**Kick-off: frame for a 5-inch FPV quadcopter**

College drone labs and small FPV shops want a bare frame kit that they can order from our catalogue and fit with their own motors and electronics. Students crash often. We plan 3,000 kits a year.

**It must take**
- Four motors, 28 mm across, on 127 mm propellers. M3 screws on 16 to 19 mm circles; shaft clips up to 5.5 mm.
- Boards on 30.5 mm square M3 or 20 mm square M2 patterns, in a stack up to 16 mm tall.
- A camera 19 mm wide and high, held by one M2 screw a side. The case reaches 6.5 mm behind the screws and 5 mm ahead. The 14 mm lens ends 15 mm ahead. Tilt: 0 to 45 degrees up.
- A 1/4-36 antenna socket with an 8 mm hexagon.
- A battery and action camera, 350 g together, on two 16 mm straps.

**Targets**
- Frame mass at most 100 g with hardware.
- The bare frame, assembled, fits our carry case pocket: 240 x 210 x 38 mm.
- Propeller discs at least 10 mm apart and 2 mm clear of the frame.
- Thrust is 15 N a motor; the finished craft weighs 600 g.
- A 150 N push up or down at a motor must not break the frame.
- Against a flat wall met nose first, propellers aside, the frame touches before lens or motors.
- After a break near a motor, a student repairs it outdoors with hand tools and few kinds of spares, leaving the boards in place. The motor returns to within 3 mm of its position without a jig.
- Nothing shakes loose at 30,000 rpm.

We rout flat sheet and mould small plastic parts. The router takes 500 x 600 mm sheets and leaves inside corners of 1 mm radius or more. Our moulds open in one straight line, without slides.

---

The load that sizes this frame is the crash. Flying puts 15 N on each motor seat; the memo asks for 150 N. The payload takes its share of full thrust: 4 x 15 N x 350/600 = 35 N on whatever carries the battery.

**Keeping the blades off the nose**

I start with the motors. A square layout with a 227 mm diagonal puts them at 80.25 mm each way. But the nose has to hold a 19 mm camera between two posts, which makes it about 37 mm wide, and a 127 mm disc would then overlap it by nearly 2 mm. So I spread the motors sideways, to 172.5 mm across and 147.5 mm lengthwise. The discs are 45.5 and 20.5 mm apart, and the widest part of the nose, 18.6 mm from the centre line, clears them by 86.25 - 18.6 - 63.5 = 4.1 mm.

A one-piece base with four arms is the simplest structure. It loses on three counts. A break at one motor means unbolting every board, and a two-way weave cannot run along all four arms, as they point 31 degrees to either side of the frame's cross axis. It also wastes sheet: plain rows give six such bases from 500 x 600 mm, where separate arms, nested head to tail, come 84 to a sheet, enough for 21 kits.

So the arms are separate, and one symmetric piece serves all four corners. If their centre lines met in the middle, their screws would sit under the boards. I let each pair cross the centre line about 21.6 mm ahead of or behind the middle. The flight stack keeps the centre, and left and right roots meet on the centre line with a 0.1 mm gap.

**The arm and its grip**

From the outer root screw to the motor is 82.1 mm, so 150 N gives 12,300 N·mm there. The root is 14.5 mm wide with a 3.05 mm hole, leaving 11.45 mm. At 4 mm thick the section modulus is 11.45 x 4²/6 = 30.5 mm³, and the nominal stress about 400 MPa. Aluminium 6061-T6 yields near 275 MPa, so it would stay bent. Carbon-epoxy laminate of at least 600 MPa in bending stays above that nominal stress. At 3 mm the stress would be about 715 MPa and the arm would snap. Outside the root the shank narrows to 11.5 mm, which matches the net section at the hole.

Each root lies between a 2 mm main plate above and a 2 mm X-shaped clamp plate below, on two M3 screws 11.5 mm apart. Separate pads under each arm would clamp as well, but would not hold the arms true to each other. The screws act as dowels, so their holes matter. With the thinnest M3 thread, 2.87 mm, ordinary 3.2 mm holes in arm and clamp plate would let a motor wander 5 mm. At 3.05 mm it wanders 2.8 mm. The main plate keeps 3.2 mm holes so that it drops on easily.

In the crash case the inner screw carries about 12,300/11.5 = 1,070 N, or 210 MPa on its thread. It ends in a flanged lock nut. The outer screw carries up to 1,070 + 150 = 1,220 N when the motor is pushed down. It runs 6 mm into a standoff, so the same screw that holds the arm also carries the upper deck.

At the motor, four radial slots cover the 16 to 19 mm circles, and a 6.5 mm hole clears the shaft clip. Two long prongs reach 20.4 mm from the motor axis, past the motor's 14 mm radius.

**Room for a tilting camera**

The camera sits between the decks, where the plates shelter it. Standoffs come in stock lengths of 20 and 25 mm. With 25 mm the frame would be 38.3 mm high, too much for the pocket, so I take 20 mm and find the room in the plates.

The tilt axis is at mid height. The case's lower rear corner swings to √(6.5² + 9.5²) = 11.5 mm below it, 1.5 mm into the main plate. I cut a recess 1.4 mm deep there, leading into a window where the corner goes deepest. The upper front corner rises 10.7 mm, and a 1 mm rebate under the top plate takes it. A notch between the top plate's two ears lets the lens tilt up. The ears run 14.6 mm past the nose standoffs, to 90.6 mm from the centre, because the craft flies nose down. If they ended close round the standoffs, at 81.1 mm, then at 30 degrees of pitch the lens, tilted up 5 degrees, would meet a wall 2.2 mm before them, and a motor 20 mm tall nearly 4 mm before them.

Two soft TPU brackets hold the camera. They slide over the nose standoffs, which stand 27 mm apart. Each bracket is as long as the standoff, so the plates set its height. A closed tube round the standoff, with the camera screw's hole across it, would need a slide in the mould. Instead, two straps hook round the outside and a cheek bears on the inside, all formed by a straight pull.

**Decks, wiring and payload**

The main plate carries both board patterns, vents that also take cable ties, a nose deck for radio gear, and a ring at the rear left for the antenna socket. Motor wires run along the arms. Carbon conducts, so boards need insulating spacers and wires need sleeves where they cross an edge.

On the top plate, each strap goes down through a slot near the right edge, under the plate and up round the left edge. That pulls nearly evenly about the centre line with slots on one side only. With 35 N in the middle of the 62.5 mm span, the moment is 547 N·mm. The section through windows and slot is 24.1 mm wide and 2 mm thick, so the stress is about 34 MPa.

All plates are routed from cured sheet, with inside corners of 1 mm or more. Recess and rebate are cut first, then the sheet is turned over. Standoffs, screws and nuts are bought. The screws have a locking patch.

**Building and mending**

The eight arm screws stand up through the clamp plate. Arms, main plate, lock nuts and four standoffs follow, then the nose standoffs, the brackets, and the top plate with six screws. To change an arm, the student slackens the other arm screws, takes out this arm's two from below while holding the nut and the standoff, and slides the arm out. Top plate and boards stay on.

**Check against the memo**

- Mass: met, about 90 g of the 100 g allowed, by volume and density; the first kit is to be weighed.
- Pocket: met, 212 x 187 x 33.3 mm over prongs and screw heads, in 240 x 210 x 38 mm.
- Blade clearance: met. With the arms' play, 4.1 - 1.4 = 2.7 mm is left at the nose, above the 2 mm asked, and 20.5 - 2 x 2.4 = 15.7 mm between the discs, above 10 mm.
- Motor and board patterns: met. A 16 mm stack leaves 20 - 16 = 4 mm for the straps under the top plate.
- Antenna socket: open. With a flat of its hexagon beside the arm there is only 0.2 mm, and the arm's play can take that up, so the ring must move away from the arm.
- Camera tilt: to be tested. The deepest case passes the recess with less than 0.1 mm to spare, and a deeper one jams. On its way in, the camera screw's 4 mm head passes the standoff with no nominal gap. Before release the window must start farther back, and the tilt axis must sit farther behind the standoffs.
- Payload and straps: met, with 34 MPa against the laminate's 600 MPa, and 20 mm slots for the 16 mm straps. A long, wide battery rests on the screw heads and needs a pad.
- 150 N at a motor: to be tested. The arm's nominal 400 MPa is below its 600 MPa, but that sum leaves out the stress peak at the hole's edge and the plates round the root. Both must be worked out first, and the root widened or the plates thickened if they fail.
- Flat wall: met with the craft level and up to 45 degrees nose down, for motors up to 24 mm tall without their shafts. The prongs end at 93.7 mm from the centre, the tilted lens at 88.1 mm and the motors at 87.8 mm, or 90.1 mm with the arm's play. The ears, at 90.6 mm, are ahead of lens and motors, and their top is level with that of a 24 mm motor, so no motor overtakes them as the nose drops. At 45 degrees they lead the lens by 86.4 - 81.0 = 5.4 mm. The ears may show at the edge of the picture, which is to be tested, and a hard hit can break one off ahead of its standoff. A thin branch can still reach the lens, and at 45 degrees the lens stands 3.6 mm above the top plate.
- Repair: to be tested. The motor returns to within 2.8 mm if the holes are cut to size, so the router's tolerance decides: holes 0.03 mm larger miss the 3 mm, and each arm's two screws must stand farther apart to allow for that. One kind of arm is the main spare, and the tools are a 2 mm key, a 5.5 mm spanner and pliers; spanner access to the nut beside a full stack is to be tested.
- Shaking loose: to be tested in flight.

The camera bay is the nose's weak place. The recess floor is 0.6 mm thick, and beside the window only 4.8 mm of deck remains on each side at the standoff holes. That is the price of the low body, and it stays open: the memo sets no load for a hit on the nose, so I must ask for one, work out deck and ears under it, and thicken the plates if they fail.

design.py (build123d, millimetres) builds the pieces and their assembly, and ends with product, the parts list, where each made piece names the folder of its shop programs. Its other words: bodies: what moves as one, the first standing still; joints: a tree, each at 0 in the pose drawn; holds_by: the pair that keeps a setting, or hand, or load; order: each copy with the way it comes from, and how far; show: about six seconds of the product at work; part_of: the larger machine; carries: the load of its use; yearly: how many are made in a year; spec: the ratings, loads, sizes and flows of such a product; tools: tool points with their payload.

FILE: design.py
"""5-inch freestyle FPV quadcopter frame kit: x to the right, y toward the nose, z up."""
import math

from build123d import *


# Layout
MOTOR_X, MOTOR_Y = 172.5 / 2, 147.5 / 2
POST_X, POST_Y = 32 / 2, 62.5 / 2  # the four main standoffs, each on an arm's centre line
NOSE_POST_X, NOSE_POST_Y = 27 / 2, 76
ARM_ANGLE = math.degrees(math.atan2(MOTOR_Y - POST_Y, MOTOR_X - POST_X))
ARM_REACH = math.hypot(MOTOR_X - POST_X, MOTOR_Y - POST_Y)  # outer arm screw to motor axis
ARM_SCREW_PITCH = 11.5  # from the standoff inward to the lock nut
PLATE_T, ARM_T = 2, 4
SCREW_HOLE = 3.2  # ISO 273 fine for M3
ARM_SCREW_HOLE = 3.05
LEAD_IN = 0.3
CORNER_R = 1  # the smallest corner; inside, it is the cutter's radius

# Arm: origin at the outer screw, x toward the motor
SHANK_W, ROOT_W = 11.5, 14.5
TAPER_FROM, TAPER_TO, TAPER_R = 16, 25, 20
ROOT_GAP = 0.1  # between the left and right roots, 0.05 a side for the router
ROOT_TIP_R = 2
STAR_VALLEY, STAR_FLANK = 7.8, 10  # where the flanks of two fingers meet; their angle to the finger
PRONG_REACH, STUB_REACH, VALLEY_R = 20.4, 14.8, 3.5  # the long outer and the short inner fingers, from the motor axis
SHAFT_HOLE = 6.5
MOTOR_PATTERN = (16, 19)  # 2204 to 2306 motors, M3 at 16 x 16 or 16 x 19
MOTOR_SLOT_W = SCREW_HOLE

# Lobes of the main and clamp plates, along an arm from its outer screw
LOBE_SHOULDER, LOBE_POINT, LOBE_TIP_R = 7.5, 15, 4.5

# Main plate
WAIST_W, WAIST_R = 37, 11
NECK_Y, NECK_R = 43, 3  # where the front lobes run into the nose deck
DECK_W, DECK_END, DECK_CORNER_R = 36, 88, 6  # the nose deck reaches as far as the longest camera lens, as its bumper
TAIL_Y, TAIL_R, TAIL_HORN_Y = -39.5, 90, -41.7
RING_X, RING_Y, RING_D, RING_BLEND_R = -24, -22.7, 12, 1.5
RING_BORE = 6.5  # SMA bulkhead socket, 1/4-36; a flat of its 8 mm hexagon lies beside the arm
VENT, VENT_R, VENT_PITCH = 5, 1.6, 7.1
SIDE_VENT_W, SIDE_VENT_X = 4.2, 6.5
DECK_VENTS_Y, DECK_ROWS, STACK_ROWS = 54, 4, 4
LEAD_HOLE_Y, LEAD_HOLE_L = 35.5, 7
STACKS = ((30.5, SCREW_HOLE), (20, 2.2))  # flight stack patterns, 30.5 square M3 and 20 square M2

# Clamp plate
CLAMP_WAIST_W, CLAMP_WAIST_R, CLAMP_FORK_R = 15, 12, 12

# Top plate
EAR_R, NOTCH_FLANK, NOTCH_Y, NOTCH_R = 5.1, 6, 64.3, 3
EAR_Y = 85.5  # centre of the ears' round ends, which meet a wall before lens and motors when the craft is pitched forward
BOSS_R, BOSS_BLEND_R, STEP_BLEND_R = 4.6, 12, 3
LEFT_EDGE = -17.5
TAB_Y, TAB_R, TAB_FLANK, TAB_BLEND_R = -40.5, 4.8, 6, 2.5
EYE_R, EYE_FLANK = 1.7, 15
WINDOWS = ((43.5, 15, 7.5), (30, 13, 13), (13.7, 13, 13), (-2.3, 12, 13), (-19.7, 12, 14))  # y, width, length
CROSS_SLOT = (58.8, 15, 4.5)
TIE_HOLE_Y, TIE_HOLE = 51.4, 3
STRAP_SLOT_X, STRAP_SLOT_YS, STRAP_SLOT_L, STRAP_SLOT_W = 17.5, (9, -16.8), 20, 2

# Standoff: the stock M3 x 20, knurled
POST_D, POST_L, POST_CHAMFER = 5, 20, 0.2
KNURL_TEETH, KNURL_ANGLE, KNURL_DEPTH, KNURL_LAND = 16, 30, 0.1, 0.15
THREAD_D, THREAD_PITCH, THREAD_DEPTH, THREAD_MOUTH = 3, 0.5, 8, 3.2  # M3 at both ends
TAP_DRILL = THREAD_D - THREAD_PITCH

# Camera bay: the camera sits between the plates, behind the nose standoffs, and its lens tilts 0 to 45 degrees up into the top plate's notch
CAMERA_W, CAMERA_HOLE, CAMERA_HEAD_D = 19, 2.2, 4  # 19 mm micro FPV camera, one M2 screw a side; its lens of 14 ends up to 15 ahead of the screws
CASE_BEHIND, CASE_AHEAD = 6.5, 5  # the deepest case, from its screws
TILT_AXIS_BEHIND = (POST_D + CAMERA_HEAD_D) / 2  # of the standoff, so that screw and driver pass it
TILT_AXIS_Y = NOSE_POST_Y - TILT_AXIS_BEHIND
BAY_PLAY = 0.5
BAY_W, BAY_END = CAMERA_W + 2 * BAY_PLAY, TILT_AXIS_Y + CASE_AHEAD + BAY_PLAY
RECESS_Y, RECESS_DEPTH = TILT_AXIS_Y - CASE_BEHIND - BAY_PLAY, 1.4  # the case's lower rear edge dips into a recess in the deck
DECK_WINDOW_Y = 69.4  # and from 24 degrees on into a window
REBATE_Y, REBATE_DEPTH = 66, 1  # its upper front edge rises into a rebate under the ears

# Camera bracket
STRAP_R = NOSE_POST_X - CAMERA_W / 2
STRAP_BORE, STRAP_L = POST_D - 0.15, 5  # two soft straps hold the cheek lightly against the knurl
BRACKET_L = POST_L  # shut in between the plates, which set the height of the tilt axis
CHEEK_T, STRAP_Z = STRAP_R - STRAP_BORE / 2, BRACKET_L / 2 - STRAP_L
CHEEK_R, CHEEK_FLANK = 3.5, 60  # round the camera screw
DRAFT = 3  # enough for the mould's halves to shut on each other
BRACKET_SWING = 180  # opened to take the camera, whose flat sides then hold both brackets square

# ISO 7380 M3 screws and the flanged lock nut
HEAD_D, HEAD_H, HEAD_RIM, HEAD_TOP_D, KEY_AF, KEY_DEPTH = 5.7, 1.65, 0.25, 2.6, 2, 1.1
PLATE_SCREW_L, OUTER_SCREW_L = 8, 14
INNER_SCREW_L = 12  # it ends flush with the top of its nut; its patch locks it in the nut's metal thread
NUT_AF, NUT_H, NUT_HEX_H, FLANGE_D, FLANGE_T = 5.5, 4, 2.6, 7, 0.6
COLLAR_D, COLLAR_R, LIP_D, LIP_T, INSERT_D, INSERT_H = 5.4, 0.4, 4.3, 0.2, 4.7, 1.1
INSERT_Z = NUT_H - LIP_T - INSERT_H

# Levels: the frame stands on the heads of its arm screws
CLAMP_Z = HEAD_H
ARM_Z = CLAMP_Z + PLATE_T
MAIN_Z = ARM_Z + ARM_T
DECK_Z = MAIN_Z + PLATE_T
TOP_Z = DECK_Z + POST_L
BRACKET_Z = DECK_Z + POST_L / 2


def sin(degrees):
    return math.sin(math.radians(degrees))


def tan(degrees):
    return math.tan(math.radians(degrees))


def on_arm(along, across=0):
    """A point of the front right arm in the frame's plan: from its outer screw toward the motor, and across toward the nose."""
    point = Vector(along, across).rotate(Axis.Z, ARM_ANGLE)
    return POST_X + point.X, POST_Y + point.Y


def arm_edge_at(x, across):
    """Where an edge of the front right arm crosses a line along the frame."""
    x0, y0 = on_arm(0, across)
    return x, y0 + (x - x0) * tan(ARM_ANGLE)


CORNERS = ((1, 1), (-1, 1), (-1, -1), (1, -1))
MOTORS = [(i * MOTOR_X, j * MOTOR_Y) for i, j in CORNERS]
OUTER_SCREWS = [(i * POST_X, j * POST_Y) for i, j in CORNERS]
INNER_SCREWS = [(i * on_arm(-ARM_SCREW_PITCH)[0], j * on_arm(-ARM_SCREW_PITCH)[1]) for i, j in CORNERS]
NOSE_POSTS = [(NOSE_POST_X, NOSE_POST_Y), (-NOSE_POST_X, NOSE_POST_Y)]
POSTS = OUTER_SCREWS + NOSE_POSTS
ARM_HOLES = [(0, 0), (-ARM_SCREW_PITCH, 0)]
STACK_HOLES = [(hole, [(i * pitch / 2, j * pitch / 2) for i, j in CORNERS]) for pitch, hole in STACKS]
LOBE = [(*on_arm(LOBE_SHOULDER, -ROOT_W / 2), CORNER_R), (*on_arm(LOBE_POINT), LOBE_TIP_R), (*on_arm(LOBE_SHOULDER, ROOT_W / 2), CORNER_R)]


def flip_x(corners):
    """The same corners on the left side, in the order that continues the outline."""
    return [(-x, y, r) for x, y, r in reversed(corners)]


def flip_y(corners):
    """The same corners across the x axis, in the order that continues the outline."""
    return [(x, -y, r) for x, y, r in reversed(corners)]


def outline(corners):
    """A sketch through corners (x, y, radius), anticlockwise."""
    with BuildSketch(mode=Mode.PRIVATE) as shape:
        with BuildLine():
            FilletPolyline(*[(x, y) for x, y, _ in corners], radius=[r for _, _, r in corners], close=True)
        make_face()
    return shape.sketch


def nearest(sketch, *points):
    """The sketch's corners that lie nearest to the points."""
    return [sketch.vertices().sort_by_distance(point)[0] for point in points]


def underside(places):
    """Places for holes that are drilled up from a plate's underside."""
    return [Location((x, y, 0), (180, 0, 0)) for x, y in places]


def bay(start):
    """A sketch of the camera bay, from the start forward."""
    with BuildSketch(mode=Mode.PRIVATE) as shape:
        with Locations((0, (start + BAY_END) / 2)):
            RectangleRounded(BAY_W, BAY_END - start, CORNER_R)
    return shape.sketch


def u_shape(radius):
    """A sketch round the standoff's axis, whose legs spread by the draft toward the camera."""
    point = radius / sin(DRAFT)
    leg = [(-STRAP_R, (point + STRAP_R) * tan(DRAFT), 0)]
    return outline([(point, 0, radius), *leg, *flip_y(leg)])


def make_arm():
    """Origin under the outer screw, x toward the motor. It is symmetric, so one piece serves all four corners."""
    finger = STAR_VALLEY / 2 * (1 + 1 / tan(STAR_FLANK))
    prong_r, stub_r = ((finger / sin(45) - reach) / (1 / sin(STAR_FLANK) - 1) for reach in (PRONG_REACH, STUB_REACH))
    fingers = [(finger, finger, prong_r), (0, STAR_VALLEY, VALLEY_R), (-finger, finger, stub_r)]
    star = outline([(STAR_VALLEY, 0, VALLEY_R), *fingers, (-STAR_VALLEY, 0, 0), *flip_y(fingers)])
    # The root's point is cut along the frame's centre line, where it meets its neighbour
    point = -(POST_X - ROOT_GAP / 2) / sin(90 - ARM_ANGLE)
    side = [(ARM_REACH - STAR_VALLEY / 2, SHANK_W / 2, 0), (TAPER_TO, SHANK_W / 2, TAPER_R), (TAPER_FROM, ROOT_W / 2, TAPER_R),
            (point + ROOT_W / 2 * tan(ARM_ANGLE), ROOT_W / 2, CORNER_R)]
    shank = outline([*side, (point, 0, ROOT_TIP_R), *flip_y(side)])
    neck = ARM_REACH - STAR_VALLEY - stub_r
    with BuildPart() as arm:
        with BuildSketch() as plan:
            add(shank)
            with Locations((ARM_REACH, 0)):
                add(star)
            fillet(nearest(plan, (neck, SHANK_W / 2), (neck, -SHANK_W / 2)), VALLEY_R)
            with Locations((ARM_REACH, 0)):
                Circle(SHAFT_HOLE / 2, mode=Mode.SUBTRACT)
                with PolarLocations(sum(MOTOR_PATTERN) / 4, 4, start_angle=45):
                    SlotCenterToCenter((MOTOR_PATTERN[1] - MOTOR_PATTERN[0]) / 2, MOTOR_SLOT_W, mode=Mode.SUBTRACT)
        extrude(amount=ARM_T)
        with Locations(*underside(ARM_HOLES)):
            CounterSinkHole(ARM_SCREW_HOLE / 2, ARM_SCREW_HOLE / 2 + LEAD_IN, counter_sink_angle=90)
    return arm.part


def make_main_plate():
    """Origin under the middle of the stack. A lobe lies over each arm's root; the ring is at the rear left only; the nose deck is relieved for the camera."""
    shoulder, tip, _ = LOBE
    waist = (*arm_edge_at(WAIST_W / 2, -ROOT_W / 2), WAIST_R)
    front = [waist, shoulder, tip, (DECK_W / 2, NECK_Y, NECK_R), (DECK_W / 2, DECK_END, DECK_CORNER_R)]
    rear = [(WAIST_W / 2, TAIL_HORN_Y, LOBE_TIP_R), *flip_y([waist, shoulder, tip])]
    lug = [(-WAIST_W / 2, RING_Y + RING_D / 2, RING_BLEND_R), (RING_X, RING_Y + RING_D / 2, 0), (RING_X, RING_Y, 0)]
    blank = outline([(0, TAIL_Y, TAIL_R), *rear, *front, *flip_x(front), *lug, *flip_x(rear[:2])])
    with BuildPart() as plate:
        with BuildSketch() as plan:
            add(blank)
            with Locations((RING_X, RING_Y)):
                Circle(RING_D / 2)
            fillet(nearest(plan, (-shoulder[0], -shoulder[1])), RING_BLEND_R)
            with Locations((RING_X, RING_Y)):
                Circle(RING_BORE / 2, mode=Mode.SUBTRACT)
            with GridLocations(VENT_PITCH, VENT_PITCH, 2, STACK_ROWS):
                RectangleRounded(VENT, VENT, VENT_R, mode=Mode.SUBTRACT)
            with Locations((0, DECK_VENTS_Y)):
                with GridLocations(0, VENT_PITCH, 1, DECK_ROWS):
                    RectangleRounded(VENT, VENT, VENT_R, mode=Mode.SUBTRACT)
                with GridLocations(2 * SIDE_VENT_X, VENT_PITCH, 2, DECK_ROWS):
                    RectangleRounded(SIDE_VENT_W, VENT, VENT_R, mode=Mode.SUBTRACT)
            add(bay(DECK_WINDOW_Y), mode=Mode.SUBTRACT)
            with Locations((0, LEAD_HOLE_Y)):
                RectangleRounded(VENT, LEAD_HOLE_L, VENT_R, mode=Mode.SUBTRACT)
        extrude(amount=PLATE_T)
        with BuildSketch(Plane.XY.offset(PLATE_T)):
            add(bay(RECESS_Y))
        extrude(amount=-RECESS_DEPTH, mode=Mode.SUBTRACT)
        for hole, places in [(SCREW_HOLE, POSTS + INNER_SCREWS), *STACK_HOLES]:
            with Locations(*underside(places)):
                CounterSinkHole(hole / 2, hole / 2 + LEAD_IN, counter_sink_angle=90)
    return plate.part


def make_clamp_plate():
    """An X under the four roots; its narrow waist leaves the screws of both stack patterns free."""
    quarter = [(*arm_edge_at(CLAMP_WAIST_W / 2, -ROOT_W / 2), CLAMP_WAIST_R), *LOBE]
    half = [*quarter, (*arm_edge_at(0, ROOT_W / 2), CLAMP_FORK_R), *flip_x(quarter)]
    blank = outline(half + flip_y(half))
    with BuildPart() as plate:
        extrude(blank, amount=PLATE_T)
        with Locations(*underside(OUTER_SCREWS + INNER_SCREWS)):
            CounterSinkHole(ARM_SCREW_HOLE / 2, ARM_SCREW_HOLE / 2 + LEAD_IN, counter_sink_angle=90)
    return plate.part


def make_top_plate():
    """Origin under the middle of the four main screws. The right edge runs straight, to carry the strap slots."""
    nose_edge, right_edge, rear_edge = NOSE_POST_X + EAR_R, POST_X + BOSS_R, -POST_Y - BOSS_R
    ear_point = EAR_Y + EAR_R / tan(NOTCH_FLANK / 2)
    tab_point, eye_point = TAB_Y - TAB_R / sin(TAB_FLANK), TAB_Y - EYE_R / sin(EYE_FLANK)
    nose = [(nose_edge, POST_Y, 0), (nose_edge, ear_point, EAR_R), (nose_edge - (ear_point - NOTCH_Y) * tan(NOTCH_FLANK), NOTCH_Y, NOTCH_R)]
    tab_root = [((rear_edge - tab_point) * tan(TAB_FLANK), rear_edge, TAB_BLEND_R)]
    right = [(right_edge, rear_edge, BOSS_R), (right_edge, POST_Y, 0)]
    left = [(LEFT_EDGE, POST_Y, 0), (LEFT_EDGE, -POST_Y, 0), (-POST_X, -POST_Y, 0), (-POST_X, rear_edge, 0)]
    blank = outline([*flip_x(tab_root), (0, tab_point, TAB_R), *tab_root, *right, *nose, *flip_x(nose), *left])
    eye_side = [((rear_edge - eye_point) * tan(EYE_FLANK), rear_edge, CORNER_R)]
    eye = outline([(0, eye_point, EYE_R), *eye_side, *flip_x(eye_side)])
    with BuildPart() as plate:
        with BuildSketch() as plan:
            add(blank)
            with Locations(*OUTER_SCREWS[:3]):
                Circle(BOSS_R)
            fillet(nearest(plan, (LEFT_EDGE, POST_Y - BOSS_R), (LEFT_EDGE, BOSS_R - POST_Y)), BOSS_BLEND_R)
            fillet(nearest(plan, (-nose_edge, POST_Y + BOSS_R), (nose_edge, POST_Y + BOSS_R)), STEP_BLEND_R)
            add(eye, mode=Mode.SUBTRACT)
            for y, width, length in (*WINDOWS, CROSS_SLOT):
                with Locations((0, y)):
                    RectangleRounded(width, length, CORNER_R, mode=Mode.SUBTRACT)
            with Locations(*[(STRAP_SLOT_X, y) for y in STRAP_SLOT_YS]):
                SlotOverall(STRAP_SLOT_L, STRAP_SLOT_W, rotation=90, mode=Mode.SUBTRACT)
        extrude(amount=PLATE_T)
        extrude(bay(REBATE_Y), amount=REBATE_DEPTH, mode=Mode.SUBTRACT)
        with Locations((0, TIE_HOLE_Y, PLATE_T)):
            Hole(TIE_HOLE / 2)
        with Locations(*[(x, y, PLATE_T) for x, y in POSTS]):
            CounterSinkHole(SCREW_HOLE / 2, SCREW_HOLE / 2 + LEAD_IN, counter_sink_angle=90)
    return plate.part


def make_standoff():
    """Diamond knurled, and tapped M3 from both ends."""
    pitch = math.pi * POST_D / KNURL_TEETH
    row, across = pitch / 2 / tan(KNURL_ANGLE), pitch / 2 - KNURL_LAND / 2
    along, rows = across / tan(KNURL_ANGLE), int((POST_L / 2 - POST_CHAMFER) / row) - 1
    with BuildPart() as diamond:
        with BuildSketch(Plane.YZ.offset(POST_D / 2)) as mouth:
            Polygon((across, 0), (0, along), (-across, 0), (0, -along), align=None)
        loft([mouth.sketch, Vertex(POST_D / 2 - KNURL_DEPTH, 0, 0)])
    with BuildPart() as post:
        Cylinder(POST_D / 2, POST_L, align=(Align.CENTER, Align.CENTER, Align.MIN))
        chamfer(post.edges().filter_by(GeomType.CIRCLE), POST_CHAMFER)
        Hole(TAP_DRILL / 2)
        with Locations(*underside([(0, 0)]), (0, 0, POST_L)):
            CounterSinkHole(THREAD_D / 2, THREAD_MOUTH / 2, THREAD_DEPTH, counter_sink_angle=90)
        with Locations(*[Location((0, 0, POST_L / 2 + k * row), (0, 0, k * 180 / KNURL_TEETH)) for k in range(-rows, rows + 1)]):
            with PolarLocations(0, KNURL_TEETH):
                add(diamond.part, mode=Mode.SUBTRACT)
    return post.part


def strap_side():
    """A sketch of the upper strap with its drafted ends, seen along y."""
    face = CHEEK_T - STRAP_R
    with BuildSketch(mode=Mode.PRIVATE) as shape:
        Polygon((STRAP_R, STRAP_Z + (STRAP_R - face) * tan(DRAFT)), (STRAP_R, BRACKET_L / 2 - 2 * STRAP_R * tan(DRAFT)), (-STRAP_R, BRACKET_L / 2),
                (-STRAP_R, STRAP_Z), (face, STRAP_Z), align=None)
    return shape.sketch


def make_camera_bracket():
    """Origin on the standoff's axis, at mid height; the camera lies against the face at -x. Turned over, it is the left one.
    The cheek is open behind each strap, so that two mould halves form the bore; the camera screw lies between the straps."""
    point = TILT_AXIS_BEHIND + CHEEK_R / sin(CHEEK_FLANK)
    root = [(-STRAP_R, (point - STRAP_R) * tan(CHEEK_FLANK), 0)]
    wing = outline([(-point, 0, CHEEK_R), *flip_y(root), *root])
    with BuildPart() as bracket:
        extrude(u_shape(STRAP_R), amount=BRACKET_L / 2)
        with BuildSketch(Plane.XZ):
            add(strap_side())
            with Locations((-STRAP_R, 0)):
                Rectangle(CHEEK_T, STRAP_Z, align=(Align.MIN, Align.MIN))
        extrude(amount=2 * STRAP_R, both=True, mode=Mode.INTERSECT)
        with BuildSketch(Plane.XY.offset(STRAP_Z)):
            add(u_shape(STRAP_BORE / 2))
        extrude(amount=STRAP_L, mode=Mode.SUBTRACT)
        end = bracket.faces().sort_by(Axis.Z)[-1]
        chamfer(end.edges().sort_by_distance((0, 0, BRACKET_L / 2))[:3], LEAD_IN)
        mirror(about=Plane.XY)
        with BuildSketch(Plane.YZ.offset(-STRAP_R)):
            add(wing)
        extrude(amount=CHEEK_T)
        with Locations(Location((-STRAP_R, -TILT_AXIS_BEHIND, 0), (0, -90, 0))):
            Hole(CAMERA_HOLE / 2)
    return bracket.part


def make_screw(length):
    """ISO 7380 M3 button head."""
    with BuildPart() as screw:
        with BuildSketch(Plane.XZ):
            with BuildLine():
                Polyline((HEAD_TOP_D / 2, HEAD_H), (0, HEAD_H), (0, -length), (THREAD_D / 2 - LEAD_IN, -length), (THREAD_D / 2, LEAD_IN - length), (THREAD_D / 2, 0), (HEAD_D / 2, 0), (HEAD_D / 2, HEAD_RIM))
                RadiusArc((HEAD_D / 2, HEAD_RIM), (HEAD_TOP_D / 2, HEAD_H), -HEAD_D / 2)
            make_face()
        revolve(axis=Axis.Z)
        with BuildSketch(Plane.XY.offset(HEAD_H)):
            RegularPolygon(KEY_AF / 2, 6, major_radius=False)
        extrude(amount=-KEY_DEPTH, mode=Mode.SUBTRACT)
    return screw.part


def make_lock_nut():
    """M3 flanged lock nut; its collar is crimped round the nylon insert."""
    with BuildPart() as nut:
        with BuildSketch():
            RegularPolygon(NUT_AF / 2, 6, major_radius=False)
        extrude(amount=NUT_HEX_H)
        with BuildSketch(Plane.XZ):
            Polygon((0, 0), (FLANGE_D / 2, 0), (FLANGE_D / 2, FLANGE_T), (COLLAR_D / 2, 2 * FLANGE_T), (COLLAR_D / 2, NUT_H), (0, NUT_H), align=None)
        revolve(axis=Axis.Z)
        fillet(nut.edges().filter_by(GeomType.CIRCLE).sort_by(Axis.Z)[-1], COLLAR_R)
        with Locations((0, 0, NUT_H)):
            CounterBoreHole(THREAD_D / 2, LIP_D / 2, LIP_T)
        with Locations((0, 0, INSERT_Z + INSERT_H / 2)):
            Cylinder(INSERT_D / 2, INSERT_H, mode=Mode.SUBTRACT)
    return nut.part


def make_nut_insert():
    """The nylon ring of the lock nut, as the screw has opened it."""
    with BuildPart() as insert:
        Cylinder(INSERT_D / 2, INSERT_H, align=(Align.CENTER, Align.CENTER, Align.MIN))
        Hole(THREAD_D / 2)
    return insert.part


if __name__ == "__main__":
    arm, standoff, bracket, nut, insert = make_arm(), make_standoff(), make_camera_bracket(), make_lock_nut(), make_nut_insert()
    plate_screw, inner_screw, outer_screw = (make_screw(length) for length in (PLATE_SCREW_L, INNER_SCREW_L, OUTER_SCREW_L))
    HEAD_DOWN = (180, 0, 0)
    assembly = Compound(children=[
        Location((0, 0, CLAMP_Z)) * make_clamp_plate(),  # Clamp plate-1
        *[Location((i * POST_X, j * POST_Y, ARM_Z), (0, 0, j * (90 - i * (90 - ARM_ANGLE)))) * arm for i, j in CORNERS],  # Arm
        Location((0, 0, MAIN_Z)) * make_main_plate(),  # Main plate-1
        *[Location((x, y, CLAMP_Z), HEAD_DOWN) * inner_screw for x, y in INNER_SCREWS],  # Inner arm screw
        *[Location((x, y, CLAMP_Z), HEAD_DOWN) * outer_screw for x, y in OUTER_SCREWS],  # Outer arm screw
        *[Location((x, y, DECK_Z)) * nut for x, y in INNER_SCREWS],  # Lock nut
        *[Location((x, y, DECK_Z + INSERT_Z)) * insert for x, y in INNER_SCREWS],  # Nut insert
        *[Location((x, y, DECK_Z)) * standoff for x, y in POSTS],  # Standoff
        *[Location((x, y, MAIN_Z), HEAD_DOWN) * plate_screw for x, y in NOSE_POSTS],  # Plate screw
        Location((*NOSE_POSTS[0], BRACKET_Z)) * bracket,  # Camera bracket-1
        Location((*NOSE_POSTS[1], BRACKET_Z), (0, 180, 0)) * bracket,  # Camera bracket-2
        Location((0, 0, TOP_Z)) * make_top_plate(),  # Top plate-1
        *[Location((x, y, TOP_Z + PLATE_T)) * plate_screw for x, y in POSTS],  # Plate screw
    ])


def copies(name, first, last):
    return [f"{name}-{n}" for n in range(first, last + 1)]


CARBON = "3K twill carbon-epoxy laminate"  # what the arms and plates are sized for and cut from: 50 GPa and 600 MPa in bending at least
LAMINATE = {"stock": CARBON, "material": "phenolic laminate", "finish": "#2e2c2e plastic"}
RED = "#d0161c anodised"
LOCK_NUT = "flanged nylon-insert lock nut M3, aluminium"
UP, DOWN = [0, 0, 1], [0, 0, -1]
THRUST_N, PAYLOAD_KG, FLYING_KG = 15, 0.35, 0.6  # one motor at full throttle; battery and action camera on the top plate; the finished craft
PATCH = "with locking patch"
# The kit is sold bare: motors, propellers, boards, camera and battery are the builder's, so it has no drives or cables.
# It locates the four motor axes and the camera's tilt axis; the camera brackets are all that is set by hand.
product = {
    "name": "5-inch FPV quadcopter frame",
    "yearly": 3000,
    "part_of": "5-inch FPV quadcopter",
    "pieces": {
        "Arm": {"folder": "arm", **LAMINATE},
        "Main plate": {"folder": "main_plate", **LAMINATE},
        "Clamp plate": {"folder": "clamp_plate", **LAMINATE},
        "Top plate": {"folder": "top_plate", **LAMINATE},
        "Standoff": {"bought": f"knurled round standoff M{THREAD_D} x {POST_L}, {POST_D} across, female at both ends, aluminium", "material": "aluminium 6061-T6", "finish": RED,
                     "threads": [{"male": False, "d": THREAD_D, "pitch": THREAD_PITCH, "from": [0, 0, a], "to": [0, 0, b]} for a, b in ((0, THREAD_DEPTH), (POST_L, POST_L - THREAD_DEPTH))]},
        "Camera bracket": {"folder": "camera_bracket", "material": "TPU", "finish": "black plastic"},
        "Plate screw": {"bought": f"ISO7380 M3x{PLATE_SCREW_L} {PATCH}", "finish": "blackened steel"},
        "Inner arm screw": {"bought": f"ISO7380 M3x{INNER_SCREW_L} {PATCH}", "finish": "blackened steel"},
        "Outer arm screw": {"bought": f"ISO7380 M3x{OUTER_SCREW_L} {PATCH}", "finish": "blackened steel"},
        "Lock nut": {"bought": LOCK_NUT, "material": "aluminium 6061-T6", "finish": RED,
                     "threads": [{"male": False, "d": THREAD_D, "pitch": THREAD_PITCH, "from": [0, 0, 0], "to": [0, 0, INSERT_Z]}]},
        "Nut insert": {"bought": LOCK_NUT, "material": "PA6", "finish": "#cdb9c0 plastic"},
    },
    "bodies": {"frame": ["Main plate-1"], "right bracket": ["Camera bracket-1"], "left bracket": ["Camera bracket-2"]},
    "joints": [
        {"name": f"{side} bracket", "type": "hinge", "on": "frame", "moves": f"{side} bracket", "at": [*NOSE_POSTS[n], BRACKET_Z], "axis": UP,
         "holds_by": [f"Camera bracket-{n + 1}", f"Standoff-{n + 5}"]}
        for n, side in enumerate(("right", "left"))],
    "order": [
        {"put": ["Clamp plate-1"]},
        {"put": copies("Inner arm screw", 1, 4) + copies("Outer arm screw", 1, 4), "from": DOWN, "travel": 20},
        *[{"put": [name], "from": UP, "travel": 20} for name in copies("Arm", 1, 4)],
        {"put": ["Main plate-1"], "from": UP, "travel": 20},
        *[{"put": [f"Lock nut-{n}", f"Nut insert-{n}"], "from": UP, "travel": 15} for n in (1, 3, 2, 4)],
        {"put": copies("Standoff", 1, 4), "from": UP, "travel": 15},
        {"put": copies("Standoff", 5, 6), "from": UP, "travel": 15},
        {"put": copies("Plate screw", 1, 2), "from": DOWN, "travel": 15},
        {"put": copies("Camera bracket", 1, 2), "from": UP, "travel": 25},
        {"put": ["Top plate-1"], "from": UP, "travel": 15},
        {"put": copies("Plate screw", 3, 8), "from": UP, "travel": 15},
    ],
    "show": [
        {"move": {"right bracket": BRACKET_SWING}, "seconds": 1.5},
        {"move": {"left bracket": -BRACKET_SWING}, "seconds": 1.5},
        {"move": {"right bracket": 0, "left bracket": 0}, "seconds": 3},
    ],
    "tools": [{"on": "Top plate-1", "at": [0, 0, TOP_Z + PLATE_T], "payload_kg": PAYLOAD_KG}],
    "carries": [{"on": ["Top plate-1"], "newtons": round(len(MOTORS) * THRUST_N * PAYLOAD_KG / FLYING_KG)}],  # the payload's share of full thrust
    "spec": {"grams": 90,
             "mates": [["Main plate-1", f"holes {pitch}"] for pitch, _ in STACKS],
             "loads": [{"on": f"Arm-{n}", "newtons": THRUST_N, "way": UP, "at": [x, y, MAIN_Z]} for n, (x, y) in enumerate(MOTORS, 1)]},
}
